Subject: Robot to clean pool floors

Hello,

We rent cleaning equipment to hotels and campsites and want a tracked robot that vacuums pool floors. Our present cleaners come back with torn hoses and seized wheels, because guests and seasonal staff drag, drop and overfill them. We expect to need 2,000 a year.

It works on the floor only, down to 5 m, sealed to IP68, in chlorinated or salt water up to 35 °C. It should travel at 8 to 15 m/min, turn on the spot, and pass drain covers that stand 8 mm proud. It must hold 3.1 kg of wet sand and catch dust down to 10 micron, with a coarser filter to swap in for leaves. The pump is to be rated at 27 m³/h without a filter and move at least 20 m³/h through a clean one. Nothing over the pump may have an opening wider than 6 mm, as children will touch it.

It must fit a shelf space of 500 x 500 mm, 350 mm high, and weigh no more than 10 kg dry. Staff lift it out full of water, so allow 120 N at each of two lifting points. They will also haul it up by its cable: allow 240 N, at 45° upward.

We supply the 18 m floating cable. It has two cores of 2.5 mm² and six of 0.5 mm², and a keyed plug locked by an M20 x 1 ring. It must not twist up as the robot turns. Our poolside box gives 24 V DC and will be wired to suit you. With a clean filter the robot may draw 185 W.

Emptying the filter must need no tools, and worn running gear must be replaceable with hand tools. This is a mid-priced professional machine: cost matters, but a week out of hire costs us more.

Our maker has a general workshop for metal and plastics, and regular suppliers for castings, mouldings, rubber, textiles and electronics.

Regards,
Rental fleet manager

## Design

**What the robot has to push against**

Under water the robot should weigh little, but enough to stay down. I aim for about 1.3 kg, or 13 N. A full load of 3.1 kg of wet sand fills 1.6 l, so it adds 15 N. The pump's upward jet adds its reaction: 23 m³/h is 6.4 kg/s, and through about 2,100 mm² of outlet it leaves at 3 m/s, which gives 19 N. The floor therefore carries about 47 N. With a friction coefficient of 1, that is also the most the drives can use.

The other loads are 0.5 bar at 5 m, 120 N at each lifting point, and 240 N on the cable.

**Two drives, because the cable has eight cores**

Steering by a swinging jet would save a motor. But 19 N on a 0.2 m lever gives 3.8 N m, while dragging the tracks round can need 47 N x 0.227 m = 11 N m. Four driven rollers with a motor each would turn it, but they need eight cores before the pump has any.

I use one gearmotor a side. The pump takes the two thick cores, the drives take four, and one each is left for sensor supply and data. On the right a toothed belt drives the front roller and the track drives the rear one. The left side is the same turned round, so there the belt drives the rear roller.

To turn on the spot, the tracks must slip on the floor. That takes 47 / 2 = 24 N a side, or 47 N if one side carries all the weight, and the robot turns more slowly than its tracks run. The gearmotor gives 2 N m at 55 rpm. Through 28 and 40 teeth that becomes 2.86 N m, or 54 N at a radius of 52.5 mm. The tracks slip before the motors stall.

The rollers turn at 38.5 rpm. The track band moves at 18 x 15.2 mm x 38.5 = 10.5 m/min and the foam's surface at 12.7 m/min, so the foam scrubs a little as it rolls.

**Filters beside the motors**

A filter stacked under the pump is the simplest water path. But the bags reach from 24 to 170 mm, and the motor block with its outlet needs another 247 mm. The stack would be 417 mm high against a limit of 350.

So the motor block stands in the middle with one bag in front and one behind. Water enters two slots in the tray at 1 m/s, rises through chimneys, lifts their rubber flaps and passes the cloth outward. Each bag holds 0.8 l below its flap, and the two just take the 3.1 kg of sand. The cloth is 5 micron polyester felt; a 100 micron pair from the same tools serves for leaves.

The tray drops out downward after two quarter-turn latches. Opening the top instead would put the pump's duct and the cable in the way of the bags. A perforated screen stops a full bag from sealing itself against the motor case.

**Keeping water out of three motors**

All three motors share one case of glass-filled polypropylene, with one lid on an O-ring. A plain 3 mm wall 143 mm high would see about 85 MPa at 0.5 bar if simply supported. Ribs about 7 mm deep at 18.5 mm pitch bring that down to about 33 MPa at their tips.

Each shaft leaves through two pressure seals. To spare the drive seals, the pulley runs in two bushes of its own and takes only torque, through a six-toothed steel dog with 0.5 mm of float. At the peak of 4 N m the belt pulls 4 / 0.0223 = 179 N, and none of it reaches the seals.

The case's ports are moulded and then bored in line with each motor's pilot, since a moulded bore would not centre the seals. Case and chassis shrink differently, so the middle feet locate the case and the outer four stand in slots.

**The pump's torque budget**

The propeller is 70 mm across in a 72 mm duct, straight on the motor shaft. I estimate 0.3 N m with clean bags and 0.04 for the seals, against 0.4 rated. As the bags fill, the driver holds 0.4 N m and the speed falls. A stainless cooling plate passes the motor's heat to the water.

**Rollers that flood, and a robot that sinks level**

Four sealed roller tubes would hold about 1.4 l of air and cancel the robot's weight in water. Hubs and wheels therefore have drain holes. Two foam floats on the lid trim the weight and sit high, which keeps the robot upright as it sinks.

The rollers are PVC pipe under PVA foam, on fixed 10 mm axles of 316 tube. The track lugs set the ride height. The tray clears the floor by 11.5 mm, the centre dividers by 6.5 mm.

**Hauling by the cable**

The swivel stands on four posts of the chassis; the hood only covers it. A pull of 240 N at 45° is 170 N sideways at 94 mm height, or 16 N m. With the upward part, each of the two front screws sees about 270 N. They reach 12 mm into the posts, and ribs under the deck pass the load on. Lifting goes through brackets on the hood and four M4 screws at 60 N each.

**Processes for 2,000 a year**

- Chassis, tray, case, wheels and side plates are injection moulded: they carry ribs, seats and bosses that would take many cut pieces. They need draft, even walls and rounded inside corners.
- The hood is large and has one wall, so it is vacuum formed on a one-sided tool. Everything on it must release upward.
- The wet metal parts that we make are 316: turned axles and cooling plate, laser-cut brackets and strips, bent bag wires, cast drive dogs.
- Roller tubes, foam sleeves and brush bars are sawn from stock. Flaps, screen and bag cloth are die cut.
- Motors, seals, belts, bushes, swivel, drain valves and fasteners are bought.

**Cables inside**

The swivel's moulded lead runs in a loop over the rear bag to a gland in the lid, and plugs into the sensor board. The drive leads lie in loops, so that the lid lifts far enough to reach their plugs.

**Assembly and service**

The motor block is closed and leak tested first, then lowered into the chassis, on to the screen that lies there already. Swivel, rollers, pulleys, belts and tracks follow, then side plates, hood and the filter tray.

Four M6 screws free a side plate. Track and belt come off after the wheel discs. For work on the motors the hood comes off. To lift out the whole block, the pulleys are drawn off the drive dogs first, and the swivel comes out with it.

**Check against the brief**

- Size: met against 500 x 500 x 350 mm. 442 mm over the bristles, 408 mm long (411 with wet foam), 288 mm high.
- Mass: met on estimate. I budgeted 7 kg; the parts add up to about 8 kg against 10. To be weighed.
- 5 m and IP68: to be tested on every closed case.
- Speed: met at the rated 55 rpm, 10.5 to 12.7 against 8 to 15 m/min. The box must hold lightly loaded motors below 65 rpm. Turning on the spot: met on force with the weight shared evenly, 24 N needed a side and 54 N available before friction in bushes and seals. With all the weight on one side the margin is thin; that case and the rate of turn are to be tested.
- Drain covers: missed. The tray has 3.5 mm to spare, but the centre dividers clear the floor by only 6.5 mm against 8. Their radius must come down from 46 to below 44.5 mm; climbing is then to be tested.
- Sand, 3.1 kg: to be tested. It fills both bags up to their flaps, so it must spread evenly between them.
- Dust: to be tested. The cloth holds back 5 micron, but the zip and seams may let some through. Leaves: met by the coarse pair.
- Flow: to be tested. I expect 23 m³/h with clean bags and 27 without.
- Openings over the pump: met, 5.4 mm against 6.
- Lifting and hauling: to be tested, with 60 N at each hood screw and about 270 N at the swivel's screws. The brackets still need handles, and holes to take them.
- Cable: met for plug and cores. The socket takes the M20 x 1 plug, and all eight cores are used. Whether the cable turns the swivel against its seals is to be tested; whether the box can hold the drives' H-bridges is to be asked of the buyer.
- Power: to be tested. With clean bags I expect 24 V x (5.8 + 1.8) A plus the sensors = 183 W, only 2 W under the limit. If it draws more, the box must run the drives a little slower, for which the limit of 8 m/min leaves room; less pitch on the propeller would cost the 27 m³/h. With full bags it rises to about 207 W.
- Service: met. No tools for the filter, hand tools for the running gear.
- Warm salt or chlorinated water: not shown. The motors need a heat run at 35 °C, and the 301 steel of cross pins and wave springs a corrosion test or a change to 316.
- Rough handling: not shown. The buyer must name a drop height; drops, dragging and overfilling can then be tested.
- Cost: not costed; parts and tools must be priced before release.

I accept two weak spots. Flow falls as the bags fill. There are no encoders, so a slipping track shows only indirectly, in the robot's heading and the motor current. A third stays open: acetal wheels and pulleys need a soak test in strongly chlorinated water, and another plastic if it attacks them.

One weak spot I do not accept is a hood that turns brittle. The robot hangs from it when it is lifted, so a brittle one could break and drop it on someone's feet. ABS weathers faster in the sun than the ASA of the grille and side plates, so the hood is formed from ASA sheet too, which costs somewhat more. The lifting test must be made on this ASA hood before any robot is released for hire.

design.py (build123d, millimetres) builds the pieces and their assembly, and ends with product, the parts list, where each made piece names the folder of its shop programs. Its other words: bodies: what moves as one, the first standing still; joins: how the copies of a body hold; joints: a tree, each at 0 in the pose drawn; after: joints that move first; holds_by: the pair that keeps a setting, or hand, or load; lifted: off the floor for this move; stops: copies that meet at the end of a range; couples: gears, screws, belts and cables; rolls: how it runs on the floor; cables: drawn only; order: each copy with the way it comes from, and how far; show: about six seconds of the product at work; comes_out: pulls right out; along: threaded on before the wire is fixed; limbs: a latch, tab or flap that bends as part of its piece; carries: the load of its use; yearly: how many are made in a year; spec: the ratings, loads, sizes and flows of such a product; drives: what moves each axis; tools: tool points with their payload. Part 1 of 3:

FILE: design.py
"""Tracked pool cleaning robot: two track drives, four foam rollers, a top pump and two filter bags."""

import math
from functools import cache

from build123d import *


DRAFT = 1  # on moulded walls
FINE_DRAFT = 0.6  # on deep walls, ribs and bores
WALL = 2.5
WALL_ROUND, RIB_ROUND, SEAT_ROUND = 1.2, 0.8, 0.5  # inside corners of mouldings: between walls, at the roots of ribs, and where room is short
PILOT = {2.9: 2.3, 3.5: 2.8, 4.2: 3.4}  # cored holes for the thread-forming screws
CLEAR = {2.9: 3.2, 3: 3.4, 3.5: 3.8, 4: 4.5, 4.2: 4.5, 6: 6.6}  # clearance holes
M3_WASHER_T, M6_WASHER_T = 0.5, 1.6  # ISO 7089
INSERT_HOLE = {3: 4, 4: 5.6, 6: 8}  # for heat-set inserts

# Hood
HOOD_WALL = 2.6
RIM_X, RIM_Y, RIM_Z = 184, 180, 141
RIM_CORNER, RIM_EDGE, RIM_DRAFT, FOOT_BLEND = 13, 7, 3, 2
SKIRT_Z = 108
ARCH_Z, ARCH_TOP, ARCH_SLOPE, ARCH_BLEND = 126, 122, 28, 30  # the cut-out over each side plate
HOOD_SCREWS = [(sx * 172, sy * 157) for sx in (-1, 1) for sy in (-1, 1)]
# The dome's skin follows rings of guide points, a quarter of each, from the nose to the side. The rear mirrors the front
PILLOW = [
    [(0, 154, 132), (42, 154, 130), (92, 153, 125), (142, 153, 122), (173, 153, 122), (175, 120, 122), (176, 56, 122), (176, 0, 122)],
    [(0, 153, 141), (40, 153, 141), (90, 152, 141), (140, 152, 141), (172, 152, 141), (174, 118, 141), (175, 55, 141), (175, 0, 141)],
    [(0, 152, 147), (36, 152, 149), (84, 151, 158), (136, 150, 162), (171, 149, 163), (173, 114, 164), (174, 53, 164), (174, 0, 164)],
    [(0, 150, 153), (30, 149, 158), (78, 143, 177), (128, 137, 192), (166, 132, 196), (170, 96, 196), (171, 47, 194), (171, 0, 194)],
    [(0, 144, 162), (24, 142, 168), (69, 129, 193), (112, 106, 217), (146, 76, 223), (162, 55, 222), (166, 30, 222), (166, 0, 222)],
]
SHIELD = [
    [(0, 143, 176), (23, 141, 179), (67, 128, 207), (109, 104, 238), (138, 71, 252), (153, 49, 252), (157, 27, 251), (157, 0, 251)],
    [(0, 128, 215), (20, 127, 217), (56, 113, 238), (86, 85, 261), (109, 56, 271), (121, 38, 273), (125, 20, 273), (125, 0, 273)],
    [(0, 100, 257), (18, 99, 258), (42, 87, 265), (62, 68, 274), (77, 47, 279), (86, 30, 280), (90, 15, 281), (90, 0, 281)],
    [(0, 62, 278), (14, 60, 279), (28, 55, 280), (41, 46, 281), (51, 36, 282), (58, 25, 282), (62, 13, 282), (63, 0, 282)],
    [(0, 36, 283), (8, 35, 283), (16, 32, 283), (22, 28, 283), (28, 22, 283), (32, 16, 283), (35, 8, 283), (36, 0, 283)],
]
STEP_BLEND = 4, 4, 5, 10, 17, 17, 17, 17  # how softly the shield steps up, from the nose to the side
DOME_SECTIONS = 3, 4, 9, 5, 4, 3, 3, 3, 4, 3, 3, 2  # sections of the loft from one guide ring to the next
DOME_POINTS = 2, 2, 2, 3, 5, 12, 10  # points of a section from one guide point to the next
OUTLET_Z, OUTLET_SEAT, OUTLET_BLEND, OUTLET_HOLE = 284, 88, 4, 76
SEAT_X, SEAT_Z, SEAT_LEAN = 160, 199, 3  # the flat under each handle bracket
SEAT_BOTTOM, SEAT_WIDEST, SEAT_HALF, SEAT_CORNER = 175, 204, 47, 10
SEAT_TAPER, SEAT_WALL, SEAT_ROOT, SEAT_LIP = 0.3, 1.7, 3, 6  # slopes of its sides and walls, blends at root and lip
SCOOP_Z, SCOOP_DEPTH, SCOOP_HALF = 214, 12, 30  # room for a handle's pivot behind the bracket
DORMER_Y, DORMER_Z, DORMER_SIZE, SWIVEL_HOLE = 135, 222, (66, 70), 25  # covers the swivel on the rear of the dome
BADGE_SIZE, BADGE_AT, BADGE_LEAN, BADGE_T = (83, 46), (0, -108, 241), 41, 0.8
PLAQUE_SIZE, PLAQUE_CORNER, PLAQUE_Y, PLAQUE_T = (66, 14), 1.5, -166, 1

# Handle brackets, measured from the outer screws
BRACKET_T, BRACKET_HOLES = 3, [(-28, 0), (0, -8), (28, 0)]
BRACKET_FOOT, BRACKET_SHOULDER, BRACKET_TAB, BRACKET_KNEE = (35, -20), (42, 12), (18, 41), -4

# Outlet
GRILLE_D, GRILLE_T, GRILLE_OPEN = 83, 3.5, 68
GRILLE_SLOTS, GRILLE_PITCH, GRILLE_SLOT, GRILLE_BAR = 8, 8.4, 5.4, 4
GRILLE_UNDER, GRILLE_FOOT, GRILLE_SCREWS, GRILLE_SCREW_R = 282, 274, 4, 33.5
COLLAR_Z, COLLAR_SHELF, COLLAR_BORE = 263, 272, 77.4
VENT_W, VENT_DEEP = 3, 2  # notches in collar and grille that let the air out of the dome
DUCT_BORE, DUCT_FROM, DUCT_TO, DUCT_BELL, DUCT_WALL = 72, 222, 269, 94, 2.2
DUCT_SCREWS = [(sx * 42, sy * 26) for sx in (-1, 1) for sy in (-1, 1)]
DUCT_SOCKET, DUCT_HOLE = 8.2, 4  # its legs take the lid's posts and their screws with 0.45 of room, for the scatter of both mouldings
# The propeller takes 0.3 N m with clean bags (23 m3/h; the rated 27 without them) and the seals 0.04, of the motor's 0.4.
# As the bags fill, the motor's own driver holds 0.4 N m and lets the speed fall
PROP_D, PROP_HUB, PROP_Z, PROP_HIGH = 70, 12.5, 234, 20
PROP_BLADES, PROP_SWEEP, PROP_PITCH = 3, 84, 60
PROP_SHAFT, PROP_FLAT, PROP_PLAY = 6, 2.5, 0.06  # the pump shaft's end and its flat
SEAL_LEAD = 1.3, 0.35  # the cone at the shaft's step that opens the seals' lips

# Rollers. Sizes called _X are measured from the centre plane, on the right side
AXLE_Y, AXLE_Z, AXLE_D, AXLE_X = 152, 52, 10, 198
AXLE_BORE, AXLE_THREAD, AXLE_CHAMFER = 5, 16, 0.3  # ground tube, tapped M6 at each end
AXLE_GRIP, AXLE_FUNNEL = 0.1, 2  # the divider holds the axle until the side plates' funnels take its ends
AXLE_NECK, AXLE_SHOULDER = 8.4, 194.5  # the neck passes the side plate, so that the screw tightens on steel
# The sleeve grips its tube by a stretch of 8%. It swells by 1.5 all round, which the robot's weight and jet press flat on the floor
FOAM_D, FOAM_BORE, TUBE_FROM, TUBE_TO = 104, 58, 8, 148
TUBE_D, TUBE_WALL, KEY_W, KEY_L = 63, 2, 8, 10  # PVC pressure pipe 63 x 2
TUBE_SEAT, TUBE_SEAT_L = 59.5, 17  # both ends are bored, since the pipe comes with 58.2 to 59.3
HUB_FLANGE = 72  # keeps the sleeve off the divider
BUSH_D, BUSH_L, BUSH_FLANGE = 12, 10, 18  # ISO 3547 flanged bush 10 x 12
HUB_X, WHEEL_HUB_FROM, WHEEL_HUB_X, WHEEL_PILOT_R = 5.9, 165, 177, 9.2
WHEEL_X, WHEEL_FLANGE_R, DISC_X, DISC_FLANGE_R, FLANGE_T = 151.5, 46, 184.5, 46.5, 2.5
DISC_SCREWS, DISC_SCREW_R, DRAIN_D, DRAIN_R = 3, 17, 8, 18
DIVIDER_R, DIVIDER_T, DIVIDER_SCREWS_Y = 46, 9, (108, 140)

# Tracks and belts
TRACK_FROM, TRACK_TO, TRACK_T, TRACK_TIP = 155, 181, 3, 51
WHEEL_R, WHEEL_COGS, TRACK_LUGS, WHEEL_LEAD = 42, 18, 58, 2  # wheel and stretched track both have a pitch of 15.2 in the band's middle
# The track is drawn as moulded. Its wheels stretch it by 1.1%, and set its lugs on the floor at R 52.5, where the foam gives way
TRACK_STRETCH = 1.5
TRACK_R = WHEEL_R - TRACK_STRETCH
TRACK_BACK = TRACK_R + TRACK_T
LUG_ROOT, LUG_TIP, LUG_EDGE = 7, 5, 1
COG_DEPTH, COG_ROOT, COG_TIP, COG_PLAY = 3, 5.4, 3, 0.4  # cogs inside the track
LANE_FROM, LANE_TO = 163, 174  # the belt runs inside the track
BELT_PITCH, BELT_TEETH, BELT_W, BELT_LAND, BELT_BACK, BELT_TOOTH_AT = 5, 96, 9, 0.57, 1.17, 1.12  # HTD 480-5M-9
PULLEY_TEETH, WHEEL_TEETH, BELT_GROOVE = 28, 40, 3.55
MOTOR_Z, PULLEY_FLANGE_R = 64, 25
JOURNAL_D, JOURNAL_SEAT, JOURNAL_BORE = 25, 28, 20.6  # ISO 3547 flanged bush 25 x 28
PULLEY_X, PULLEY_SHOULDER, PULLEY_END = 135.5, 182.5, 193
DOG_X, DOG_ROOT, DOG_TIP, DOG_TEETH, DOG_POINT = 134.5, 14, 19.4, 6, 2
DOG_TOOTH, DOG_RIB, DOG_LASH, DOG_FLOAT = 28, 24, 3.5, 0.6  # three angles, and the room over the dog's root
TENSIONER_AT, TENSIONER_D, TENSIONER_FLANGE = (-85, 34), 24, 3
THROW, ECCENTRIC_D, ECCENTRIC_FLATS, ECCENTRIC_X = 2.5, 18, 12, 158  # twelve settings on a hexagon take up 1.2 mm of belt each way
TENSIONER_PIN = TENSIONER_AT[0] + THROW, TENSIONER_AT[1]
GUIDE_Y, GUIDE_D, GUIDE_BORE = 42, 40, 6.2
DOWEL_D, DOWEL_L, DOWEL_X, DOWEL_GRIP = 6, 45, 148, 0.08  # the guides run on stainless pins, which chassis and side plate hold at both ends
DOWEL_SOCKET, DOWEL_TRAVEL = 6.7, 0.4  # the side plate's sockets are slots along the track: they bear the pins' load and let their spacing scatter
GUIDE_Z = AXLE_Z - WHEEL_R + COG_DEPTH + GUIDE_D / 2
GUIDES = [(-GUIDE_Y, GUIDE_Z), (GUIDE_Y, GUIDE_Z)]
PIN_D, PIN_FROM, PIN_TO, PIN_SOCKET_X, IDLER_PLAY = 10, 153, 181, 175, 0.3
IDLER_FROM, IDLER_TO = PIN_FROM + IDLER_PLAY, PIN_SOCKET_X - IDLER_PLAY

# Side plates and brushes
PLATE_BACK, PLATE_FACE, PLATE_WALL, PLATE_EDGE = 187, AXLE_X, 3, 6.5
PLATE_BOTTOM, PLATE_TOP, PLATE_END, PLATE_NOSE, PLATE_SHOULDER = 24, 124, 195, 30, 150
GUARD_X, GUARD_Z = 173, 106  # the lip that reaches over the track
GROOVE_Z, GROOVE_PITCH, GROOVE_HALVES = 37, 16, (176, 181, 175, 154, 115)
STAY_Y, STAY_Z, STAY_X, STAY_SEAT = 87.5, 112, 190, 193  # the two upper screws
STAY_D, STAY_FLAT = 14.8, 6.3  # their posts on the chassis are flat underneath, to clear the track
PLATE_RIBS_Y, PLATE_RIB_T, PLATE_RIB_X = (-120, -20, 20, 120), 1.7, 188
AXLE_SOCKET_X, PLATE_BUSH_X = 179, 184
BRUSH_L, BRUSH_T, BRUSH_FROM, BRUSH_TO, BRUSH_CORNER = 168, 8, 20, 39, 4
BRUSH_BEVEL = 5.4  # the width of the bar's underside that stands square to the tufts
BRUSH_SCREWS, BRUSH_SINK = [(y, 31) for y in (-57, 0, 57)], (8, 5)
TUFTS, TUFT_PITCH, TUFT_LEAN, TUFT_D, TUFT_ROOT = 18, 9.5, 25, 3.5, 4.5
TUFT_KNEE, TUFT_BEND = 13, 3.5  # the bristles are 2 longer than their way to the floor, which bends their tips outward

# Chassis
TUB_X, TUB_Y, FLOOR_Z, FLOOR_T = 150, 95.5, 22, 3
DECK_X, DECK_Y, DECK_Z, LIP_Y, LIP_DEEP = 178.5, 173, RIM_Z - HOOD_WALL, 170, 7
FLOOR_TOP, DECK_UNDER = FLOOR_Z + FLOOR_T, DECK_Z - WALL
GUSSETS_X, GUSSET_DEEP, RIB_T = (-112, -56, 56, 112), 24, 1.8
BEARER_X, SPRUE_D = 158.5, 6
BAG_Y, WINDOW_SIZE, WINDOW_LEAD = 64.5, (267, 46), 1.2
UPSTAND_T, UPSTAND_Z, END_WALL_T, END_WALL_X, END_WALL_Z = 2.1, 34, 3.3, 105, 110  # they make a girder of the floor under the motor block
BAG_RIBS, BAG_RIB_PITCH, BAG_RIB_T = 11, 22, 3.5  # they hold the cloth off the wall, and keep a full bag as narrow as its window
VALVES, VALVE_D, VALVE_STEM = [(-40, 0), (40, 0)], 50, 6  # they drain the hull when it is lifted; the pump's suction holds them shut
VALVE_PORTS, VALVE_PORT_D, VALVE_PORT_R = 6, 12, 14.5
DIVIDER_BACK, DIVIDER_TOP = AXLE_Y - TUB_Y - 2, DECK_UNDER - AXLE_Z  # from the axle

# Swivel. It stands upright on the chassis, which takes the cable's pull
SWIVEL_Y, SWIVEL_Z, SWIVEL_D, SWIVEL_L = 138, DECK_Z + 4, 45, 73
SWIVEL_FOOT, SWIVEL_FOOT_T = (54, 45), 4
SWIVEL_SCREWS = [(sx * 22, sy * 16) for sx in (-1, 1) for sy in (-1, 1)]
SWIVEL_NECK, SWIVEL_JOURNAL, SWIVEL_TOP = 24, 20, 81
SOCKET_D, SOCKET_THREAD, SOCKET_L = 23, 20, 13  # M20 x 1, for the locking ring of the floating cable's plug
SPOUT_END = 0, -35, 48  # where its moulded lead leaves it
SWIVEL_SEAL = 36, 6  # a sponge ring under the hood, squeezed by a third

# Motor block
CASE_X, CASE_Y, CASE_FLOOR, CASE_TOP = 108, 28, 43, 186  # inside, at the floor
CASE_FEET = [(x, sy * 19) for x in (-97, 0, 97) for sy in (-1, 1)]
FOOT_D, FOOT_SEAT, FOOT_HOLE, FOOT_TRAVEL = 7.4, 7.7, 4.8, 0.6  # the middle feet locate the case; the outer ones stand in slots, since case and chassis shrink differently
CASE_WALL, CASE_RIBS, CASE_RIB_PITCH = 3, 11, 18.5  # for 0.5 bar, at 5 m of depth
CASE_FLANGE, CASE_FLANGE_Z, CASE_BOSS_Z = (238, 90), 181, 170
CASE_ROUND = CASE_WALL / 2
GATE_POCKET = 18, 0.9  # room in the lid's lip for the scar of the case's gate, on both sides, since the case fits either way round
CASE_GROOVE, CASE_GROOVE_R = (226, 66), 7.5  # the groove's middle line
CASE_CORD, CASE_GROOVE_DEEP = 3, 2.25
LID_T, LID_LIP, LID_RIB_T, LID_RIBS_X = 3, 2.4, 2, (36, 52, 84, 100)
LID_SCREWS = [(k * CASE_RIB_PITCH, sy * 40) for k in (-6, -4, -2, 2, 4, 6) for sy in (-1, 1)]
LID_Z = CASE_TOP + LID_T
GEARMOTOR_X, GEARMOTOR_D, GEARMOTOR_L, GEARMOTOR_PCD, MOTOR_PILOT = 107.5, 36, 84, 28, 22
SHAFT_D, SHAFT_END, CROSS_PIN_D, CROSS_PIN_X = 8, 145.5, 3, 140
SEAL_D, SEAL_W, SEAL_SEAT, SEAL_BACK_D = 22, 6, 12.5, 14  # a pair of pressure shaft seals 8 x 22 x 6, with grease between them
SLINGER_D, SLINGER_T, SLINGER_GAP = 26, 2, 0.5  # throws the grit off the pump's seals
PORT_FLOOR, PORT_X, PORT_BORE, PORT_DEEP = 111, 121, 38, 6.5  # port and pilot are bored in line, which centres the seals within 0.1
HOUSING_T, HOUSING_END, HOUSING_SCREW, HOUSING_RIM = 3.5, 133.5, 19, 5
SPIGOT_D, SPIGOT_L, SPIGOT_WALL = PORT_BORE - 0.04, 5.5, 2.2
HOUSING_GROOVE = 19.7, 22.4, 1.55  # radii and depth for an O-ring 40 x 2
PUMP_D, PUMP_L, PUMP_FLANGE, PUMP_EAR = 56, 98, 57, 5
PUMP_HOLES, PUMP_PILOT, PUMP_PILOT_L = 47.14, 38.1, 1.6  # NEMA 23
COOLER_D, COOLER_T, COOLER_SPIGOT, COOLER_BOSS, COOLER_HIGH = 85, 8, 52, 28, 14
COOLER_RING, COOLER_CORD, COOLER_GROOVE = 75, 2.5, (3.3, 1.95)
COOLER_THREAD, COOLER_HOLE, COOLER_CHAMFER, COOLER_CONE = 5.2, 6.3, 0.5, (6, 3.5)
COOLER_WELL, COOLER_WEB = (14.5, 29), 2  # radii of the recess where the water comes close to the motor
COOLER_SEAT, COOLER_GROOVE_R = COOLER_HIGH - SEAL_SEAT, (COOLER_RING + COOLER_CORD) / 2
COOLER_PILOT, COOLER_PILOT_L = PUMP_PILOT + 0.05, PUMP_PILOT_L + 0.4
POST_Z, FLOAT_X, FLOAT_SIZE = 203, 112, (42, 66, 50)  # the floats leave about 1.3 kg of weight in water
GLAND_X, GLAND_SEAT, GLAND_SEAL_T, GLAND_SQUEEZE = 68, LID_Z - 1.2, 1.5, 0.3
GLAND_Z = GLAND_SEAT + GLAND_SEAL_T - GLAND_SQUEEZE
BOARD_SIZE, BOARD_CORNER, BOARD_T = (74, 46), 2, 1.6
BOARD_SCREWS = [(sx * 32, sy * 18) for sx in (-1, 1) for sy in (-1, 1)]
STANDOFF_Z, STANDOFF_L = 178, 35
BOARD_Z = STANDOFF_Z - STANDOFF_L - BOARD_T
TAG_R, PUMP_TAG = 12, (PUMP_D / 2 + 3, 3, 10 - PUMP_L)  # the motors' terminals
CABLE_D, CABLE_CORES = 7.5, 8
CONTACT_PITCH, PLUG_HIGH = 3.96, 16.5  # JST VH
MOTOR_PLUGS = [(-14, 15), (-14, -15), (-26, 0)]  # left drive, right drive, pump

# Filter
SCREEN_T, SCREEN_HALF, SCREEN_L, SCREEN_TOP, SCREEN_BEND = 1.5, 40, 208, 168, 16
SCREEN_HOLE, SCREEN_PITCH, SCREEN_HOLES, SCREEN_MIDDLE = 12, 15, (13, 8), 104
SCREEN_FOOT_HOLE, SCREEN_DRAIN = 7.8, 44
TRAY_SIZE, TRAY_CORNER, TRAY_Z = (296, 188), 7, 11
TRAY_ROUND = 0.7  # its inside corners: two fit into the gap between a neck and its inlet
TRAY_SLOTS, TRAY_SLOT_PITCH, TRAY_SLOT = 9, 14, (6, 44)  # under the drain valves
BAG_L, BAG_W, BAG_FROM, BAG_TOP, BAG_BEND, CLOTH, SEAM = 263, 42, 24, 170, 9, 0.5, 10
BAND_SIZE, BAND_W, BAND_T = (BAG_L, BAG_W - 2 * CLOTH), 22, 1.5
NECK_SIZE, NECK_TOP, NECK_WALL = (BAND_SIZE[0] - 2 * BAND_T, BAND_SIZE[1] - 2 * BAND_T), 42, 1.6
BARB_Z, BARB_OUT, BARB_W, BARB_WINDOW = TRAY_Z + WALL + BAND_W + 0.2, 1.3, 24, 4.5  # the band snaps under one at each end of a neck
SHUT_OFF = 3.5  # the lean of the sides on which the steel under a barb shuts on the core
BEAD_W, BEAD_HIGH = 6, 12  # squeezed to 8.5, by 29%
ZIP_L, ZIP_SLIT = 220, 4  # along the crown, where it meets no window's edge
INLET_X, INLET_Y, INLET_SIZE, INLET_WALL = 35, 61, (160, 20), 1.6
INLET_TOP = 135  # each bag holds 0.8 l below its flap: the two take 3.1 kg of wet sand
FLUTE_SIZE, FLUTE_CAP = (9.4, 17.2), 8.5
FLAP_SIZE, FLAP_Y, FLAP_CORNER, FLAP_T = (164, 31), 3.5, 3, 2  # from the inlet's middle
STRIP_SIZE, STRIP_Y, STRIP_T = (160, 8), 14.5, 1.5
FLAP_SCREWS, FLAP_HOLE, FLAP_HINGE_Y = [(x, STRIP_Y) for x in (-72, -24, 24, 72)], 3, STRIP_Y - STRIP_SIZE[1] / 2
WIRE_D, WIRE_X, WIRE_Y, WIRE_FOOT, WIRE_SOCKET, WIRE_BEND = 3, 122.5, 6, 15, 30, 15
WIRE_TOP = BAG_TOP - CLOTH - WIRE_D / 2
LATCH_X, LATCH_SIZE, LATCH_Z, LATCH_RIB_PITCH, WELL_D = 120, (36, 15), 17, 25, 42
LATCH_PLAY, LATCH_OVERRUN, LATCH_RAMP = 0.5, 4.5, (2.4, 0.9)  # the hub's corners meet the tray's slot so many degrees past each end
LATCH_POST_FROM, LATCH_POST_TO = 15, 29


def slope(height, angle=FINE_DRAFT):
    return abs(height) * math.tan(math.radians(angle))


def polar(radius, angle):
    return radius * math.cos(math.radians(angle)), radius * math.sin(math.radians(angle))


def outline(*corners, plane=Plane.XZ):
    """A sketch through the corners; on XZ they are (radius, z) of a piece that is revolved. A third size rounds its corner."""
    with BuildSketch(plane) as sketch:
        Polygon(*[corner[:2] for corner in corners], align=None)
        for x, y, radius in [corner for corner in corners if len(corner) == 3]:
            fillet(sketch.vertices().sort_by_distance((x, y))[0], radius)
    return sketch.sketch


def boss(d, root, tip, draft=FINE_DRAFT, mode=Mode.ADD):
    """A round boss or cored hole along z, d across at its root and narrower at its tip."""
    ends = (d / 2, d / 2 - slope(tip - root, draft))[:: 1 if tip > root else -1]
    with Locations((0, 0, (root + tip) / 2)):
        if draft:
            Cone(*ends, abs(tip - root), mode=mode)
        else:
            Cylinder(d / 2, abs(tip - root), mode=mode)


def bore(d, start, end, draft=0):
    boss(d, start, end, draft, Mode.SUBTRACT)


def slot(d, travel, start, end, draft=0):
    """A cored hole along z, drawn out by that travel each way along x."""
    with BuildSketch(Plane.XY.offset(start)) as mouth:
        SlotCenterToCenter(2 * travel, d)
    add(extrude(mouth.sketch, end - start, taper=draft, mode=Mode.PRIVATE), mode=Mode.SUBTRACT)


def pilot(screw, mouth, end):
    """The cored hole for a thread-forming screw, at its size half way in."""
    bore(PILOT[screw] + slope(end - mouth), mouth, end, FINE_DRAFT)


def pad(size, corner, root, tip, draft=FINE_DRAFT, mode=Mode.ADD):
    """A rectangular pad, rib or pocket along z, of that size at its root and smaller at its tip."""
    less = slope(tip - root, draft)
    with BuildPart(mode=Mode.PRIVATE) as block:
        for z, k in ((root, 0), (tip, less)):
            with BuildSketch(Plane.XY.offset(z)):
                if corner:
                    RectangleRounded(size[0] - 2 * k, size[1] - 2 * k, corner - k)
                else:
                    Rectangle(size[0] - 2 * k, size[1] - 2 * k)
        loft(ruled=True)
    add(block.part, mode=mode)


def hexagon(across, start, end, mode=Mode.ADD, angle=0, draft=0):
    with BuildSketch(Plane.XY.offset(start)) as flats:
        RegularPolygon(across / 2, 6, major_radius=False, rotation=angle)
    add(extrude(flats.sketch, end - start, taper=draft, mode=Mode.PRIVATE), mode=mode)


def grown(size, by):
    return size[0] + 2 * by, size[1] + 2 * by


def edges_at(part, z, radius=None):
    """The edges that lie at that height, or of these the circles of about that radius."""
    level = [e for e in part.edges() if all(abs((e @ t).Z - z) < 0.01 for t in (0, 0.5, 1))]
    return [e for e in level if radius is None or e.geom_type == GeomType.CIRCLE and abs(e.radius - radius) < 0.3]


def inside_corners(part):
    """The edges at which two faces meet in a sharp inside corner."""
    normals, corners = {}, ShapeList()
    for face in part.faces():
        for edge in face.edges():
            normal = face.normal_at(edge @ 0.5)
            if normals.setdefault(edge, normal).cross(normal).dot(edge % 0.5) > 0.4:
                corners.append(edge)
    return corners


# Hood and what is fixed to it

SEAT_PLANES = [Plane((s * SEAT_X, 0, SEAT_Z), (0, s, 0), (s, 0, slope(1, SEAT_LEAN))) for s in (-1, 1)]


@cache
def dome_rings():
    """The guide rings, with those that shape the blends of the shield's step."""
    crease, shoulder = PILLOW[-1], SHIELD[0]
    beside = lambda ring, other: [tuple(Vector(p) + (Vector(q) - Vector(p)).normalized() * b) for p, q, b in zip(ring, other, STEP_BLEND)]
    riser = [tuple((Vector(p) + Vector(q)) / 2) for p, q in zip(crease, shoulder)]
    return [*PILLOW[:-1], beside(crease, PILLOW[-2]), crease, riser, shoulder, beside(shoulder, SHIELD[1]), *SHIELD[1:]]


def fair(points, t):
    """The point at t of the cubic B-spline that these points guide."""
    i = min(max(math.floor(t), 0), len(points) - 4)
    u = t - i
    weights = (1 - u) ** 3, 3 * u**3 - 6 * u**2 + 4, -3 * u**3 + 3 * u**2 + 3 * u + 1, u**3
    return [sum(w * p[k] for w, p in zip(weights, points[i:])) / 6 for k in range(3)]


def ease(value, width):
    """0 below zero and the value itself above, with a blend of that width to each side."""
    return 0 if value <= -width else value if value >= width else (value + width) ** 2 / (4 * width)


def recess_x(y, z):
    """The floor and walls of the bracket's recess: a flat seat below, a scoop above."""
    half = SEAT_HALF - SEAT_TAPER * ease(SEAT_WIDEST - z, 8)
    across, below = abs(y) - half + SEAT_CORNER, SEAT_BOTTOM + SEAT_CORNER - z
    outside = math.hypot(max(across, 0), max(below, 0)) - SEAT_CORNER
    scoop = (ease(z - SCOOP_Z, 4) - ease(z - SCOOP_Z - SCOOP_DEPTH, 8)) * math.exp(-((y / SCOOP_HALF) ** 4))
    return SEAT_X - (z - SEAT_Z) * slope(1, SEAT_LEAN) - scoop + SEAT_WALL * ease(outside, SEAT_ROOT)


@cache
def meridian(about):
    line = [fair([(-r[1][0], r[1][1], r[1][2]), *r, (r[-2][0], -r[-2][1], r[-2][2])], about) for r in dome_rings()]
    beyond = lambda a, b: [2 * p - q for p, q in zip(a, b)]
    return [beyond(line[0], line[1]), *line, beyond(line[-1], line[-2])]


def dome_point(up, about):
    """A point of the dome's skin, with the recess pressed into its side."""
    x, y, z = fair(meridian(about), up)
    return Vector(x - ease(x - recess_x(y, z), SEAT_LIP), y, z)


def under_skin(up, about, inset, d=0.01):
    normal = (dome_point(up + d, about) - dome_point(up - d, about)).cross(dome_point(up, about + d) - dome_point(up, about - d)).normalized()
    return dome_point(up, about) - normal * inset


def dome(inset):
    """The solid under the dome's skin, or under a skin that lies inset below it: a loft through rings."""
    spread = lambda counts: [i + k / n for i, n in enumerate(counts) for k in range(n)] + [len(counts)]
    ups, abouts, sections = spread(DOME_SECTIONS), spread(DOME_POINTS), []
    half_turn = abouts + [2 * abouts[-1] - a for a in abouts[-2:0:-1]]
    places = half_turn + [2 * abouts[-1] + a for a in half_turn] + [4 * abouts[-1]]
    for up in ups:
        quarter = [under_skin(up, about, inset) for about in abouts]
        if up in (ups[0], ups[-1]):
            quarter = [Vector(p.X, p.Y, quarter[-1].Z) for p in quarter]
        half = quarter + [Vector(p.X, -p.Y, p.Z) for p in quarter[-2:0:-1]]
        sections.append(Wire([Edge.make_spline(half + [Vector(-p.X, -p.Y, p.Z) for p in half], periodic=True, parameters=places)]))
    return Solid.make_loft(sections)


@cache
def hood_form(inset, bottom):
    """The hood as one solid down to z = bottom: its outside, or with inset = HOOD_WALL its inside and the forming tool."""
    with BuildPart() as dormer:
        with Locations((0, DORMER_Y)):
            pad(grown(DORMER_SIZE, -inset), 14 - inset, RIM_Z - 5, DORMER_Z - inset, RIM_DRAFT)
        fillet(edges_at(dormer, DORMER_Z - inset), 5 - inset)
    with BuildPart() as form:
        with BuildSketch(Plane.XY.offset(RIM_Z - inset)):
            RectangleRounded(2 * (RIM_X - inset), 2 * (RIM_Y - inset), RIM_CORNER - inset)
        extrude(amount=bottom - RIM_Z + inset, taper=-RIM_DRAFT)
        fillet(form.faces().sort_by(Axis.Z)[-1].edges(), RIM_EDGE - inset)
        add(dome(inset))
        rim = form.faces().filter_by(Plane.XY).filter_by_position(Axis.Z, RIM_Z - inset - 0.01, RIM_Z - inset + 0.01)[0]
        fillet(rim.inner_wires()[0].edges(), FOOT_BLEND + inset)
        add(dormer.part)
        with Locations((0, 0, OUTLET_Z - inset)):
            Cone(OUTLET_SEAT / 2 + 6 - inset / 2, OUTLET_SEAT / 2 - inset / 2, 7, align=(Align.CENTER, Align.CENTER, Align.MAX))
        fillet(edges_at(form, OUTLET_Z - inset), OUTLET_BLEND - inset)
    return form.part


def skirt_arch():
    """The cut-out of the skirt over a side plate, in y and z."""
    with BuildSketch() as arch:
        run, drop = polar(50, ARCH_SLOPE)
        Polygon((-ARCH_TOP - run, ARCH_Z - drop), (ARCH_TOP + run, ARCH_Z - drop), (ARCH_TOP, ARCH_Z), (-ARCH_TOP, ARCH_Z), align=None)
        fillet(arch.vertices().group_by(Axis.Y)[-1], ARCH_BLEND)
    return arch.sketch


def make_hood():
    with BuildPart() as hood:
        add(hood_form(0, SKIRT_Z))
        add(hood_form(HOOD_WALL, SKIRT_Z - 10), mode=Mode.SUBTRACT)
        with BuildSketch(Plane.YZ.offset(RIM_X - 6), Plane.YZ.offset(-RIM_X - 6)):
            add(skirt_arch())
        extrude(amount=12, mode=Mode.SUBTRACT)
        with Locations((0, 0, OUTLET_Z)):
            Cylinder(OUTLET_HOLE / 2, 10, mode=Mode.SUBTRACT)
        with Locations(*[(x, y, RIM_Z) for x, y in HOOD_SCREWS]):
            Cylinder(CLEAR[4] / 2, 8, mode=Mode.SUBTRACT)
        with Locations(*[seat.location * Pos(y, z) for seat in SEAT_PLANES for y, z in BRACKET_HOLES]):
            Cylinder(CLEAR[6] / 2, 8, mode=Mode.SUBTRACT)
        with Locations((0, SWIVEL_Y, DORMER_Z)):
            Cylinder(SWIVEL_HOLE / 2, 8, mode=Mode.SUBTRACT)
    return hood.part


def make_badge():
    """The blank badge, which lies on the nose of the shield."""
    rows = [[under_skin(8.1 + i * 0.1, j * 0.25, -0.02) for j in range(11)] for i in range(24)]
    skin = Face.make_surface_from_array_of_points([[Vector(-p.X, -p.Y, p.Z) for p in row[:0:-1]] + [Vector(p.X, -p.Y, p.Z) for p in row] for row in rows], tol=0.01)
    across = Plane(BADGE_AT, (1, 0, 0), (0, -polar(1, BADGE_LEAN)[0], polar(1, BADGE_LEAN)[1]))
    with BuildPart() as badge:
        add(Solid.extrude(skin, across.z_dir * BADGE_T))
        with BuildSketch(across):
            RectangleRounded(*BADGE_SIZE, 3)
        extrude(amount=15, both=True, mode=Mode.INTERSECT)
    return badge.part


def make_plaque():
    with BuildPart() as plaque:
        with BuildSketch():
            RectangleRounded(*PLAQUE_SIZE, PLAQUE_CORNER)
        extrude(amount=PLAQUE_T)
    return plaque.part


def make_handle_bracket():
    (foot, bottom), (half, shoulder), (tab, top) = BRACKET_FOOT, BRACKET_SHOULDER, BRACKET_TAB
    with BuildPart() as bracket:
        with BuildSketch() as flat:
            side = [(foot, bottom), (half, BRACKET_KNEE), (half, shoulder), (tab, shoulder), (tab, top - tab)]
            Polygon(*side, *[(-x, y) for x, y in side[::-1]], align=None)
            for height, radius in ((bottom, 9), (BRACKET_KNEE, 25), (shoulder, 4.5)):
                fillet(flat.vertices().filter_by_position(Axis.Y, height - 0.01, height + 0.01), radius)
            with Locations((0, top - tab)):
                Circle(tab)
            with Locations(*BRACKET_HOLES):
                Circle(CLEAR[6] / 2, mode=Mode.SUBTRACT)
        extrude(amount=BRACKET_T)
    return bracket.part


def make_grille():
    top, seat, open_r = OUTLET_Z + GRILLE_T, OUTLET_HOLE / 2 - 0.15, GRILLE_OPEN / 2
    with BuildPart() as grille:
        revolve(outline((0, GRILLE_UNDER), (seat - 2, GRILLE_UNDER), (seat - 1.8, GRILLE_FOOT), (seat - 0.6, GRILLE_FOOT), (seat - 0.15, GRILLE_FOOT + 1), (seat, OUTLET_Z),
                        (GRILLE_D / 2, OUTLET_Z), (GRILLE_D / 2 - 0.1, top), (0, top)), Axis.Z)
        fillet(edges_at(grille, top), 2.2)
        with BuildSketch(Plane.XY.offset(top)) as slots:
            with GridLocations(GRILLE_PITCH, 0, GRILLE_SLOTS, 1):
                Rectangle(GRILLE_SLOT, GRILLE_OPEN)
            Circle(open_r, mode=Mode.INTERSECT)
            Rectangle(GRILLE_D, GRILLE_BAR, mode=Mode.SUBTRACT)
            with PolarLocations(GRILLE_SCREW_R, GRILLE_SCREWS, 45):
                Circle(3.6, mode=Mode.SUBTRACT)
        extrude(amount=GRILLE_UNDER - top, taper=DRAFT, mode=Mode.SUBTRACT)
        with PolarLocations(GRILLE_SCREW_R, GRILLE_SCREWS, 45):
            boss(6.4, GRILLE_UNDER, GRILLE_FOOT)
            pilot(2.9, GRILLE_FOOT, OUTLET_Z)
        with PolarLocations(seat - 1, GRILLE_SCREWS):
            pad((4, VENT_W), 0, GRILLE_FOOT, OUTLET_Z - HOOD_WALL, DRAFT, Mode.SUBTRACT)
    return grille.part


def make_outlet_collar():
    """Clamps the grille from inside the hood, and takes the top of the duct."""
    r, top, shelf = COLLAR_BORE / 2, OUTLET_Z - HOOD_WALL, COLLAR_SHELF
    with BuildPart() as collar:
        revolve(outline((r + 1, COLLAR_Z), (r + 2.3, COLLAR_Z), (r + WALL, shelf), (r + 2.3, top), (r + 0.15, top), (r, GRILLE_FOOT), (DUCT_BORE / 2, GRILLE_FOOT),
                        (DUCT_BORE / 2, shelf), (r, shelf), (r + 0.15, COLLAR_Z + 1)), Axis.Z)
        with PolarLocations(GRILLE_SCREW_R, GRILLE_SCREWS, 45):
            boss(8, shelf, GRILLE_FOOT, 0)
            bore(CLEAR[2.9], shelf, GRILLE_FOOT)
        with PolarLocations(r + 1, GRILLE_SCREWS):
            pad((4, VENT_W), 0, top, top - VENT_DEEP, DRAFT, Mode.SUBTRACT)
    return collar.part


# Rollers, tracks and belts. Each piece turns about its own z, which lies along the robot's x


def pitch_radius(teeth):
    return teeth * BELT_PITCH / math.tau


def belt_grooves(teeth):
    """HTD 5M grooves in the belt's lane, a little wider toward the open end. Their rounded ends run out just into the flange."""
    r, end = BELT_GROOVE / 2, LANE_FROM - 0.1
    groove = revolve(outline((0, end), (r - slope(LANE_TO - end), end, SEAT_ROUND), (r, LANE_TO), (0, LANE_TO)), Axis.Z, mode=Mode.PRIVATE)
    with PolarLocations(pitch_radius(teeth) - BELT_TOOTH_AT, teeth):
        add(groove, mode=Mode.SUBTRACT)


def cog(radius, play=0):
    """The section of a cog under a band of that inside radius, or with play of its groove."""
    tip = radius - COG_DEPTH - play
    return outline((radius + 1, -COG_ROOT / 2 - play), (radius + 1, COG_ROOT / 2 + play), (tip, COG_TIP / 2 + play), (tip, -COG_TIP / 2 - play), plane=Plane.XY)


def cog_grooves(mouth, end):
    """Wheel and disc both have them, so that each cog is driven at both its ends."""
    groove = extrude(Pos(0, 0, mouth) * cog(WHEEL_R, COG_PLAY), abs(end - mouth), dir=(0, 0, end - mouth), taper=FINE_DRAFT, mode=Mode.PRIVATE)
    with PolarLocations(0, WHEEL_COGS, 90):
        add(groove, mode=Mode.SUBTRACT)


def make_track_wheel():
    tube, toothed, rim = TUBE_SEAT / 2, pitch_radius(WHEEL_TEETH) - BELT_LAND, WHEEL_X + FLANGE_T
    nose, web, hub, ring = TUBE_TO - TUBE_SEAT_L + 1, LANE_TO - WALL, WHEEL_HUB_FROM, WHEEL_R - COG_DEPTH - 1.8
    with BuildPart() as wheel:
        revolve(outline((27.6, nose), (tube - 0.7, nose), (tube - 0.3, nose + 1), (tube - 0.15, TUBE_TO - 3.5), (tube + 0.05, TUBE_TO - 3),
                        (tube + 0.05, TUBE_TO), (tube + 1.2, TUBE_TO), (tube + 1.35, LANE_FROM - WALL, WALL_ROUND),
                        (ring, LANE_FROM - WALL, WALL_ROUND), (ring + 0.2, WHEEL_X), (WHEEL_FLANGE_R, WHEEL_X), (WHEEL_FLANGE_R, rim), (WHEEL_R, rim),
                        (WHEEL_R - 0.1, LANE_FROM - WHEEL_LEAD), (WHEEL_R - WHEEL_LEAD, LANE_FROM),
                        (toothed, LANE_FROM, SEAT_ROUND), (toothed - 0.12, LANE_TO), (WHEEL_PILOT_R, LANE_TO), (WHEEL_PILOT_R, WHEEL_HUB_X - 0.5),
                        (WHEEL_PILOT_R - 0.5, WHEEL_HUB_X), (0, WHEEL_HUB_X), (0, hub), (8.4, hub), (8.5, web, WALL_ROUND), (27.15, web, WALL_ROUND)), Axis.Z)
        with Locations((tube, 0)):
            pad((2.2, KEY_W - 0.1), 0, TUBE_TO, TUBE_TO - KEY_L + 0.5)
        belt_grooves(WHEEL_TEETH)
        cog_grooves(LANE_FROM, rim)
        with PolarLocations(DISC_SCREW_R, DISC_SCREWS):
            boss(7, web, LANE_FROM - 1)
            pilot(3.5, LANE_TO, LANE_FROM - 1)
        with PolarLocations(DRAIN_R, DISC_SCREWS, 60):
            bore(DRAIN_D, web, LANE_TO)
        bore(BUSH_D, hub, WHEEL_HUB_X)
        chamfer(edges_at(wheel, WHEEL_HUB_X, BUSH_D / 2), 0.4)
    return wheel.part


def make_wheel_disc():
    web, face, ring = LANE_TO + WALL, DISC_X - FLANGE_T, WHEEL_R - COG_DEPTH - 1.8
    with BuildPart() as disc:
        revolve(outline((WHEEL_PILOT_R + 0.5, LANE_TO), (25.5, LANE_TO), (27.5, face), (31, face), (31.2, LANE_TO), (33, LANE_TO), (33.2, face),
                        (ring, face), (ring + 0.2, LANE_TO), (WHEEL_R - WHEEL_LEAD, LANE_TO), (WHEEL_R - 0.1, LANE_TO + WHEEL_LEAD),
                        (WHEEL_R, face), (DISC_FLANGE_R, face), (DISC_FLANGE_R, DISC_X - 1), (DISC_FLANGE_R - 1, DISC_X),
                        (25.5, DISC_X), (23.5, web), (WHEEL_PILOT_R + 0.1, web), (WHEEL_PILOT_R + 0.1, LANE_TO + 0.4)), Axis.Z)
        cog_grooves(LANE_TO, face)
        with PolarLocations(DISC_SCREW_R, DISC_SCREWS):
            bore(CLEAR[3.5], LANE_TO, web)
        with PolarLocations(DRAIN_R, DISC_SCREWS, 60):
            bore(DRAIN_D, LANE_TO, web)
    return disc.part


def make_inner_hub():
    tube, end, hub = TUBE_SEAT / 2, TUBE_FROM + 13, HUB_X + BUSH_L
    with BuildPart() as cap:
        revolve(outline((0, HUB_X), (HUB_FLANGE / 2, HUB_X), (HUB_FLANGE / 2, TUBE_FROM), (tube - 0.03, TUBE_FROM, SEAT_ROUND), (tube - 0.16, end - 1), (tube - 0.7, end),
                        (tube - 2, end), (tube - 2.2, TUBE_FROM, WALL_ROUND), (8.4, TUBE_FROM, WALL_ROUND), (8.3, hub), (0, hub)), Axis.Z)
        bore(BUSH_D, HUB_X, hub)
        chamfer(edges_at(cap, HUB_X, BUSH_D / 2), 0.4)
        with PolarLocations(DRAIN_R, DISC_SCREWS, 60):
            bore(DRAIN_D, HUB_X, TUBE_FROM)
    return cap.part


def make_roller_tube():
    with BuildPart() as tube:
        boss(TUBE_D, TUBE_FROM, TUBE_TO, 0)
        bore(TUBE_D - 2 * TUBE_WALL, TUBE_FROM, TUBE_TO)
        bore(TUBE_SEAT, TUBE_FROM, TUBE_FROM + TUBE_SEAT_L)
        bore(TUBE_SEAT, TUBE_TO - TUBE_SEAT_L, TUBE_TO)
        chamfer(edges_at(tube, TUBE_FROM, TUBE_SEAT / 2) + edges_at(tube, TUBE_TO, TUBE_SEAT / 2), SEAT_ROUND)  # clears the root of the hub's spigot
        with BuildSketch(Plane.YZ):  # the notch for the wheel's key
            with Locations((0, TUBE_TO)):
                SlotCenterToCenter(2 * KEY_L, KEY_W, rotation=90)
        extrude(amount=TUBE_D, mode=Mode.SUBTRACT)
    return tube.part


def make_foam_sleeve():
    with BuildPart() as sleeve:
        boss(FOAM_D, TUBE_FROM, TUBE_TO, 0)
        bore(FOAM_BORE, TUBE_FROM, TUBE_TO)
    return sleeve.part


def make_axle():
    with BuildPart() as axle:
        boss(AXLE_D, -AXLE_SHOULDER, AXLE_SHOULDER, 0)
        boss(AXLE_NECK, -AXLE_X, AXLE_X, 0)
        for s in (-1, 1):
            chamfer(edges_at(axle, s * AXLE_X) + edges_at(axle, s * AXLE_SHOULDER, AXLE_D / 2), AXLE_CHAMFER)
            bore(6, s * AXLE_X, s * (AXLE_X - AXLE_THREAD))
        bore(AXLE_BORE, -AXLE_X, AXLE_X)
    return axle.part


def divider_outline(inset):
    back, top, heel = DIVIDER_BACK, DIVIDER_TOP, FLOOR_Z + 2 - AXLE_Z
    r = DIVIDER_R - inset
    rise = math.degrees(math.atan2(heel, back) + math.asin(DIVIDER_R / math.hypot(back, heel)))
    leave = polar(r, rise - 90)
    with BuildSketch() as sketch:
        with BuildLine():
            ThreePointArc((inset, math.sqrt(r * r - inset * inset)), (-r, 0), leave)
            Polyline(leave, (back - inset, leave[1] + slope(back - inset - leave[0], rise)), (back - inset, top - inset),
                     (inset, top - inset), (inset, math.sqrt(r * r - inset * inset)))
        make_face()
    return sketch.sketch


def make_centre_divider():
    half, top = DIVIDER_T / 2, DIVIDER_TOP
    with BuildPart() as divider:
        extrude(divider_outline(0), half, taper=DRAFT)
        fillet(divider.faces().sort_by(Axis.Z)[-1].edges().filter_by(lambda e: e.center().Y < 0 or e.geom_type != GeomType.LINE), 2.2)
        chamfer(divider.edges().filter_by_position(Axis.Y, top - 0.2, top + 0.2).filter_by_position(Axis.Z, 1, half + 1), RIB_ROUND)  # clears the roots of the deck's ribs
        extrude(Pos(0, 0, half) * divider_outline(3.5), 1 - half, taper=DRAFT, mode=Mode.SUBTRACT)
        boss(17, 0, half)
        mirror(about=Plane.XY)
        bore(AXLE_D - AXLE_GRIP, -half, half)
        chamfer(edges_at(divider, half, AXLE_D / 2) + edges_at(divider, -half, AXLE_D / 2), 0.6)
        with Locations(*[Plane.XZ.location * Pos(AXLE_Y - y, 0) for y in DIVIDER_SCREWS_Y]):
            boss(7.5, 1 - top, 14 - top, 0)
            pilot(3.5, -top, 12 - top)
    return divider.part


def lug_places():
    """At one pitch all round, along the middle of the band; x points outward."""
    middle, count = TRACK_R + TRACK_T / 2, TRACK_LUGS // 2
    pitch, half = (2 * AXLE_Y + math.pi * middle) / count, []
    for way in [(k - (count - 1) / 2) * pitch for k in range(count)]:
        straight = max(-AXLE_Y, min(way, AXLE_Y))
        half.append(Location((straight, 0), 90 - math.degrees((way - straight) / middle)))
    return half + [Rot(0, 0, 180) * place for place in half]


def make_track():
    with BuildSketch() as lug:
        Polygon((TRACK_BACK - 1, -LUG_ROOT / 2), (TRACK_TIP, -LUG_TIP / 2), (TRACK_TIP, LUG_TIP / 2), (TRACK_BACK - 1, LUG_ROOT / 2), align=None)
        fillet(lug.vertices().group_by(Axis.X)[-1], LUG_EDGE)
    with BuildPart() as track:
        with BuildSketch(Plane.XY.offset(TRACK_FROM)):
            SlotCenterToCenter(2 * AXLE_Y, 2 * TRACK_BACK)
            SlotCenterToCenter(2 * AXLE_Y, 2 * TRACK_R, mode=Mode.SUBTRACT)
            teeth = [lug.sketch, cog(TRACK_R)]
            with Locations(*lug_places()):
                add(teeth)
        extrude(amount=TRACK_TO - TRACK_FROM)
    return track.part


BELT_WHEELS = [((0, MOTOR_Z), pitch_radius(PULLEY_TEETH)), ((-AXLE_Y, AXLE_Z), pitch_radius(WHEEL_TEETH)), (TENSIONER_AT, -TENSIONER_D / 2 - BELT_BACK)]


def belt_line(out):
    """The belt's pitch line, or a line so far outside it: round pulley and wheel, and with its back over the tensioner."""
    pairs = list(zip(BELT_WHEELS, BELT_WHEELS[1:] + BELT_WHEELS[:1]))
    ways = [math.degrees(math.atan2(b[1] - a[1], b[0] - a[0]) + math.asin((r - s) / math.dist(a, b))) for (a, r), (b, s) in pairs]
    on = lambda centre, radius, way: Vector(centre) + Vector(polar(radius + out, way - 90))
    edges = []
    for k, ((a, r), (b, s)) in enumerate(pairs):
        edges.append(Edge.make_tangent_arc(on(a, r, ways[k - 1]), Vector(polar(1, ways[k - 1])), on(a, r, ways[k])))
        edges.append(Edge.make_line(on(a, r, ways[k]), on(b, s, ways[k])))
    return Wire(edges)

@cache
def belt_teeth():
    """The middle of each tooth; one lies at the nose of the wheel."""
    line = belt_line(0)
    start = line.param_at_point((-AXLE_Y - pitch_radius(WHEEL_TEETH), AXLE_Z))
    spots = [(start + k / BELT_TEETH) % 1 for k in range(BELT_TEETH)]
    return [line @ t + Vector(0, 0, 1).cross(line % t) * BELT_TOOTH_AT for t in spots]


def make_belt():
    with BuildPart() as belt:
        with BuildSketch(Plane.XY.offset((LANE_FROM + LANE_TO - BELT_W) / 2)):
            add(Face(belt_line(BELT_BACK), [belt_line(-BELT_LAND)]))
            with Locations(*belt_teeth()):
                Circle(1.5)
        extrude(amount=BELT_W)
    return belt.part


def jaws(first, outer, *levels):
    """A ring of jaws with radial flanks, through levels of (z, inner radius, angle across)."""
    with BuildPart(mode=Mode.PRIVATE) as jaw:
        for z, inner, across in levels:
            with BuildSketch(Plane.XY.offset(z)):
                Polygon(polar(inner, -across / 2), polar(outer, -across / 2), polar(outer, across / 2), polar(inner, across / 2), align=None)
        loft(ruled=True)
    with PolarLocations(0, DOG_TEETH, first):
        add(jaw.part)


def make_drive_dog():
    """Pinned to the gearmotor's shaft. Its teeth and the pulley's ribs are pointed, and find each other at any angle."""
    root, tip = DOG_ROOT / 2, DOG_TIP / 2
    with BuildPart() as dog:
        boss(DOG_ROOT, DOG_X, SHAFT_END, 0)
        jaws(180 / DOG_TEETH, tip + 1, (DOG_X, root - 1, DOG_TOOTH), (SHAFT_END - DOG_POINT, root - 1, DOG_TOOTH), (SHAFT_END, root - 1, 8))
        revolve(outline((0, DOG_X), (tip, DOG_X), (tip, SHAFT_END - 1), (tip - 1, SHAFT_END), (0, SHAFT_END)), Axis.Z, mode=Mode.INTERSECT)
        bore(SHAFT_D, DOG_X, SHAFT_END)
        chamfer(edges_at(dog, DOG_X, SHAFT_D / 2), 0.5)
        with Locations((0, 0, CROSS_PIN_X)):
            Cylinder(CROSS_PIN_D / 2, DOG_TIP, rotation=(0, 90, 0), mode=Mode.SUBTRACT)
    return dog.part


def make_drive_pulley():
    """It runs in two bushes of its own, and takes only torque from the dog."""
    toothed, web, journal, shoulder = pitch_radius(PULLEY_TEETH) - BELT_LAND, LANE_FROM - WALL, JOURNAL_D / 2 - 0.05, PULLEY_SHOULDER
    socket, crest, draft = JOURNAL_BORE / 2, DOG_ROOT / 2 + DOG_FLOAT + 0.25, slope(web - PULLEY_X)
    with BuildPart() as pulley:
        revolve(outline((socket + 0.5, PULLEY_X), (journal - 0.8, PULLEY_X), (journal - draft, PULLEY_X + 1), (journal, web, SEAT_ROUND),
                        (PULLEY_FLANGE_R, web), (PULLEY_FLANGE_R, LANE_FROM - 0.8), (toothed + 0.6, LANE_FROM),
                        (toothed, LANE_FROM, SEAT_ROUND), (toothed - 0.12, LANE_TO), (17.8, LANE_TO), (17.6, LANE_FROM, WALL_ROUND), (7.4, LANE_FROM, WALL_ROUND),
                        (7.15, shoulder), (4.94, shoulder, SEAT_ROUND), (4.83, PULLEY_END - 1.2), (3.8, PULLEY_END), (2.1, PULLEY_END),
                        (2.3, shoulder - 2), (3.7, shoulder - 3), (3.9, LANE_FROM), (4.5, web), (socket - draft, web), (socket, PULLEY_X + 0.5)), Axis.Z)
        jaws(0, socket + 0.8, (PULLEY_X + 0.5, crest + 1, 6), (PULLEY_X + DOG_POINT, crest, DOG_RIB), (web, crest - draft, DOG_RIB + 4))
        belt_grooves(PULLEY_TEETH)
    return pulley.part


def make_track_guide():
    start, stop, end, r = IDLER_FROM, IDLER_TO, LANE_FROM - 0.5, GUIDE_D / 2
    with BuildPart() as guide:
        revolve(outline((0, start), (r, start), (r - 0.12, end), (r - 2.4, end), (r - 2.6, start + WALL, WALL_ROUND),
                        (5.75, start + WALL, WALL_ROUND), (5.5, stop), (0, stop)), Axis.Z)
        bore(GUIDE_BORE, start, stop)
        chamfer(edges_at(guide, start, GUIDE_BORE / 2), 0.5)
    return guide.part


def make_tensioner():
    start, r, hole = LANE_FROM - WALL, TENSIONER_D / 2, ECCENTRIC_D / 2 + 0.12
    with BuildPart() as roller:
        revolve(outline((hole + 0.4, start), (r + TENSIONER_FLANGE, start), (r + TENSIONER_FLANGE, LANE_FROM - 0.5), (r, LANE_FROM), (r - 0.12, LANE_TO),
                        (hole - 0.15, LANE_TO), (hole, start + 0.4)), Axis.Z)
    return roller.part


def make_eccentric():
    """Carries the tensioner. With the side plate off, it is drawn from its hexagon, turned and pushed back."""
    socket, seat = ECCENTRIC_X + IDLER_PLAY, LANE_FROM - WALL - IDLER_PLAY
    with BuildPart() as sleeve:
        boss(ECCENTRIC_D + 0.4, socket, IDLER_FROM)
        with Locations((-THROW, 0)):
            boss(TENSIONER_D, socket, seat, 0)
            boss(ECCENTRIC_D, seat, IDLER_TO)
        chamfer(edges_at(sleeve, IDLER_TO), 0.4)
        for angle in (0, 30):
            hexagon(ECCENTRIC_FLATS + 0.3, IDLER_FROM, socket, Mode.SUBTRACT, angle, DRAFT)
        bore(PIN_D + 0.25, socket, IDLER_TO, FINE_DRAFT)
        with BuildSketch(Plane.XY.offset(IDLER_TO)):  # cores the thick side
            SlotArc(Edge.make_circle(7.8, start_angle=140, end_angle=220), 2.2)
        extrude(amount=seat - IDLER_TO + 1, taper=DRAFT, mode=Mode.SUBTRACT)
    return sleeve.part


# Side plates and brushes: x and y of these pieces are the robot's y and z


def plate_outline(inset):
    nose_y, nose_z, centre_z = PLATE_END - PLATE_NOSE, PLATE_BOTTOM + PLATE_NOSE, PLATE_TOP - PLATE_SHOULDER
    turn = math.degrees(math.asin((nose_z - centre_z) / (PLATE_SHOULDER - PLATE_NOSE)))
    crest = nose_y - polar(PLATE_SHOULDER - PLATE_NOSE, turn)[0]
    with BuildSketch() as sketch:
        with BuildLine():
            nose = CenterArc((nose_y, nose_z), PLATE_NOSE - inset, -90, 90 + turn)
            shoulder = CenterArc((crest, centre_z), PLATE_SHOULDER - inset, turn, 90 - turn)
            mirror(about=Plane.YZ)
            Line(nose @ 0, (-nose_y, PLATE_BOTTOM + inset))
            Line(shoulder @ 1, (-crest, PLATE_TOP - inset))
        make_face()
    return sketch.sketch


def plate_body(inset):
    with BuildPart() as body:
        extrude(Pos(0, 0, PLATE_BACK) * plate_outline(inset), PLATE_FACE - PLATE_BACK - inset, dir=(0, 0, 1), taper=2)
        fillet(body.faces().sort_by(Axis.Z)[-1].edges(), PLATE_EDGE - inset)
    return body.part


def make_side_plate():
    inside, stays, axles = PLATE_FACE - PLATE_WALL, [(-STAY_Y, STAY_Z), (STAY_Y, STAY_Z)], [(-AXLE_Y, AXLE_Z), (AXLE_Y, AXLE_Z)]
    with BuildPart() as lining:
        pad((2 * PLATE_END + 20, 2 * PLATE_TOP + 20), 0, inside, PLATE_FACE, 0)  # the wall that ribs and bosses blend into
        with Locations(*stays):
            boss(19, PLATE_FACE, PLATE_BACK)
        with Locations(*axles):
            boss(BUSH_FLANGE, inside + 1, AXLE_SOCKET_X)
        with Locations((0, MOTOR_Z)):
            boss(17, inside + 1, PLATE_BUSH_X)
        with Locations(*GUIDES):
            boss(11.6, inside + 1, PIN_SOCKET_X)
        with Locations(TENSIONER_PIN):
            boss(13.8, inside + 1, PIN_SOCKET_X)
            pad((TENSIONER_D + 2 * THROW, 2), 0, inside + 1, PIN_SOCKET_X)  # keeps the tensioner on its eccentric
        with Locations(*BRUSH_SCREWS):
            boss(7, inside + 1, PLATE_RIB_X)
        for places, wide in (([TENSIONER_PIN], 9.5), (GUIDES + BRUSH_SCREWS, 6)):  # webs that tie the lowest bosses to the wall
            with Locations(*[(y, PLATE_BOTTOM + 3) for y, _ in places]):
                pad((wide, 5.6), 0, inside + 1, PLATE_RIB_X)
        with Locations((0, GROOVE_Z + 2.5 * GROOVE_PITCH)):
            pad((2 * PLATE_END, PLATE_RIB_T), 0, inside + 1, PLATE_RIB_X)
        with Locations(*[(y, (PLATE_BOTTOM + PLATE_TOP) / 2) for y in PLATE_RIBS_Y]):
            pad((PLATE_RIB_T, PLATE_TOP - PLATE_BOTTOM), 0, inside + 1, PLATE_RIB_X)
        fillet(inside_corners(lining).filter_by_position(Axis.Z, inside - 0.01, inside + 0.01), RIB_ROUND)
    with BuildPart() as room:
        add(plate_body(1))
        extrude(Pos(0, 0, PLATE_BACK) * plate_outline(1), 20, dir=(0, 0, -1))
        add(lining.part, mode=Mode.INTERSECT)
    with BuildPart() as guard:
        for z, thinner in ((PLATE_BACK, 0), (GUARD_X, slope(PLATE_BACK - GUARD_X, DRAFT))):
            with BuildSketch(Plane.XY.offset(z)):
                add(plate_outline(thinner))
                add(plate_outline(PLATE_WALL - thinner), mode=Mode.SUBTRACT)
                with Locations((0, GUARD_Z + thinner)):
                    Rectangle(2 * PLATE_END, PLATE_TOP, align=(Align.CENTER, Align.MIN), mode=Mode.INTERSECT)
        loft(ruled=True)
    with BuildPart() as plate:
        add(plate_body(0))
        add(plate_body(PLATE_WALL), mode=Mode.SUBTRACT)
        add([room.part, guard.part])
        for k, half in enumerate(GROOVE_HALVES):
            flute = outline((-half, 0), (half, 0), (half, 0.8), (half - 6, 1.9), (6 - half, 1.9), (-half, 0.8), plane=Plane.XY)
            with Locations((0, GROOVE_Z + k * GROOVE_PITCH, PLATE_FACE + 0.9)):
                add(revolve(flute, Axis.X, mode=Mode.PRIVATE), mode=Mode.SUBTRACT)
        with Locations(*axles):
            boss(13, inside + 1, PLATE_FACE, 0)
            bore(AXLE_D + 0.55, AXLE_SOCKET_X, AXLE_SHOULDER, FINE_DRAFT)
            bore(AXLE_NECK + 0.25, AXLE_SHOULDER, PLATE_FACE)
        with Locations(*stays):
            bore(STAY_D - 0.3, PLATE_BACK, STAY_X)
            bore(CLEAR[6], STAY_X, PLATE_FACE)
            bore(13, PLATE_FACE, STAY_SEAT, 3)
        with Locations((0, MOTOR_Z)):
            bore(BUSH_D, PLATE_BUSH_X, inside)
        with Locations(TENSIONER_PIN):
            bore(PIN_D, PIN_SOCKET_X, inside, FINE_DRAFT)
        with Locations(*GUIDES):
            slot(DOWEL_SOCKET, DOWEL_TRAVEL, PIN_SOCKET_X, inside, FINE_DRAFT)
            slot(DOWEL_SOCKET + 1.6, DOWEL_TRAVEL, PIN_SOCKET_X, PIN_SOCKET_X + 1, 40)  # lead-in
        with Locations(*BRUSH_SCREWS):
            pilot(2.9, PLATE_FACE, PLATE_RIB_X)
        chamfer(edges_at(plate, AXLE_SOCKET_X, AXLE_D / 2 + 0.2), AXLE_FUNNEL)
        chamfer(edges_at(plate, PLATE_BACK, STAY_D / 2), 1)
        chamfer(edges_at(plate, PLATE_BUSH_X, BUSH_D / 2) + edges_at(plate, PIN_SOCKET_X, PIN_D / 2), 0.5)
    return plate.part


BRUSH_SECTION = [(BRUSH_FROM, 0), (BRUSH_TO, 0), (BRUSH_TO, BRUSH_T - 1), (BRUSH_TO - 1, BRUSH_T),
                 (BRUSH_FROM + slope(BRUSH_BEVEL, TUFT_LEAN), BRUSH_T), (BRUSH_FROM, BRUSH_T - BRUSH_BEVEL)]
TUFT_PLANES = [Plane(((k - (TUFTS - 1) / 2) * TUFT_PITCH, BRUSH_FROM + slope(BRUSH_BEVEL / 2, TUFT_LEAN), BRUSH_T - BRUSH_BEVEL / 2),
                     (1, 0, 0), (0, -polar(1, TUFT_LEAN)[0], polar(1, TUFT_LEAN)[1])) for k in range(TUFTS)]
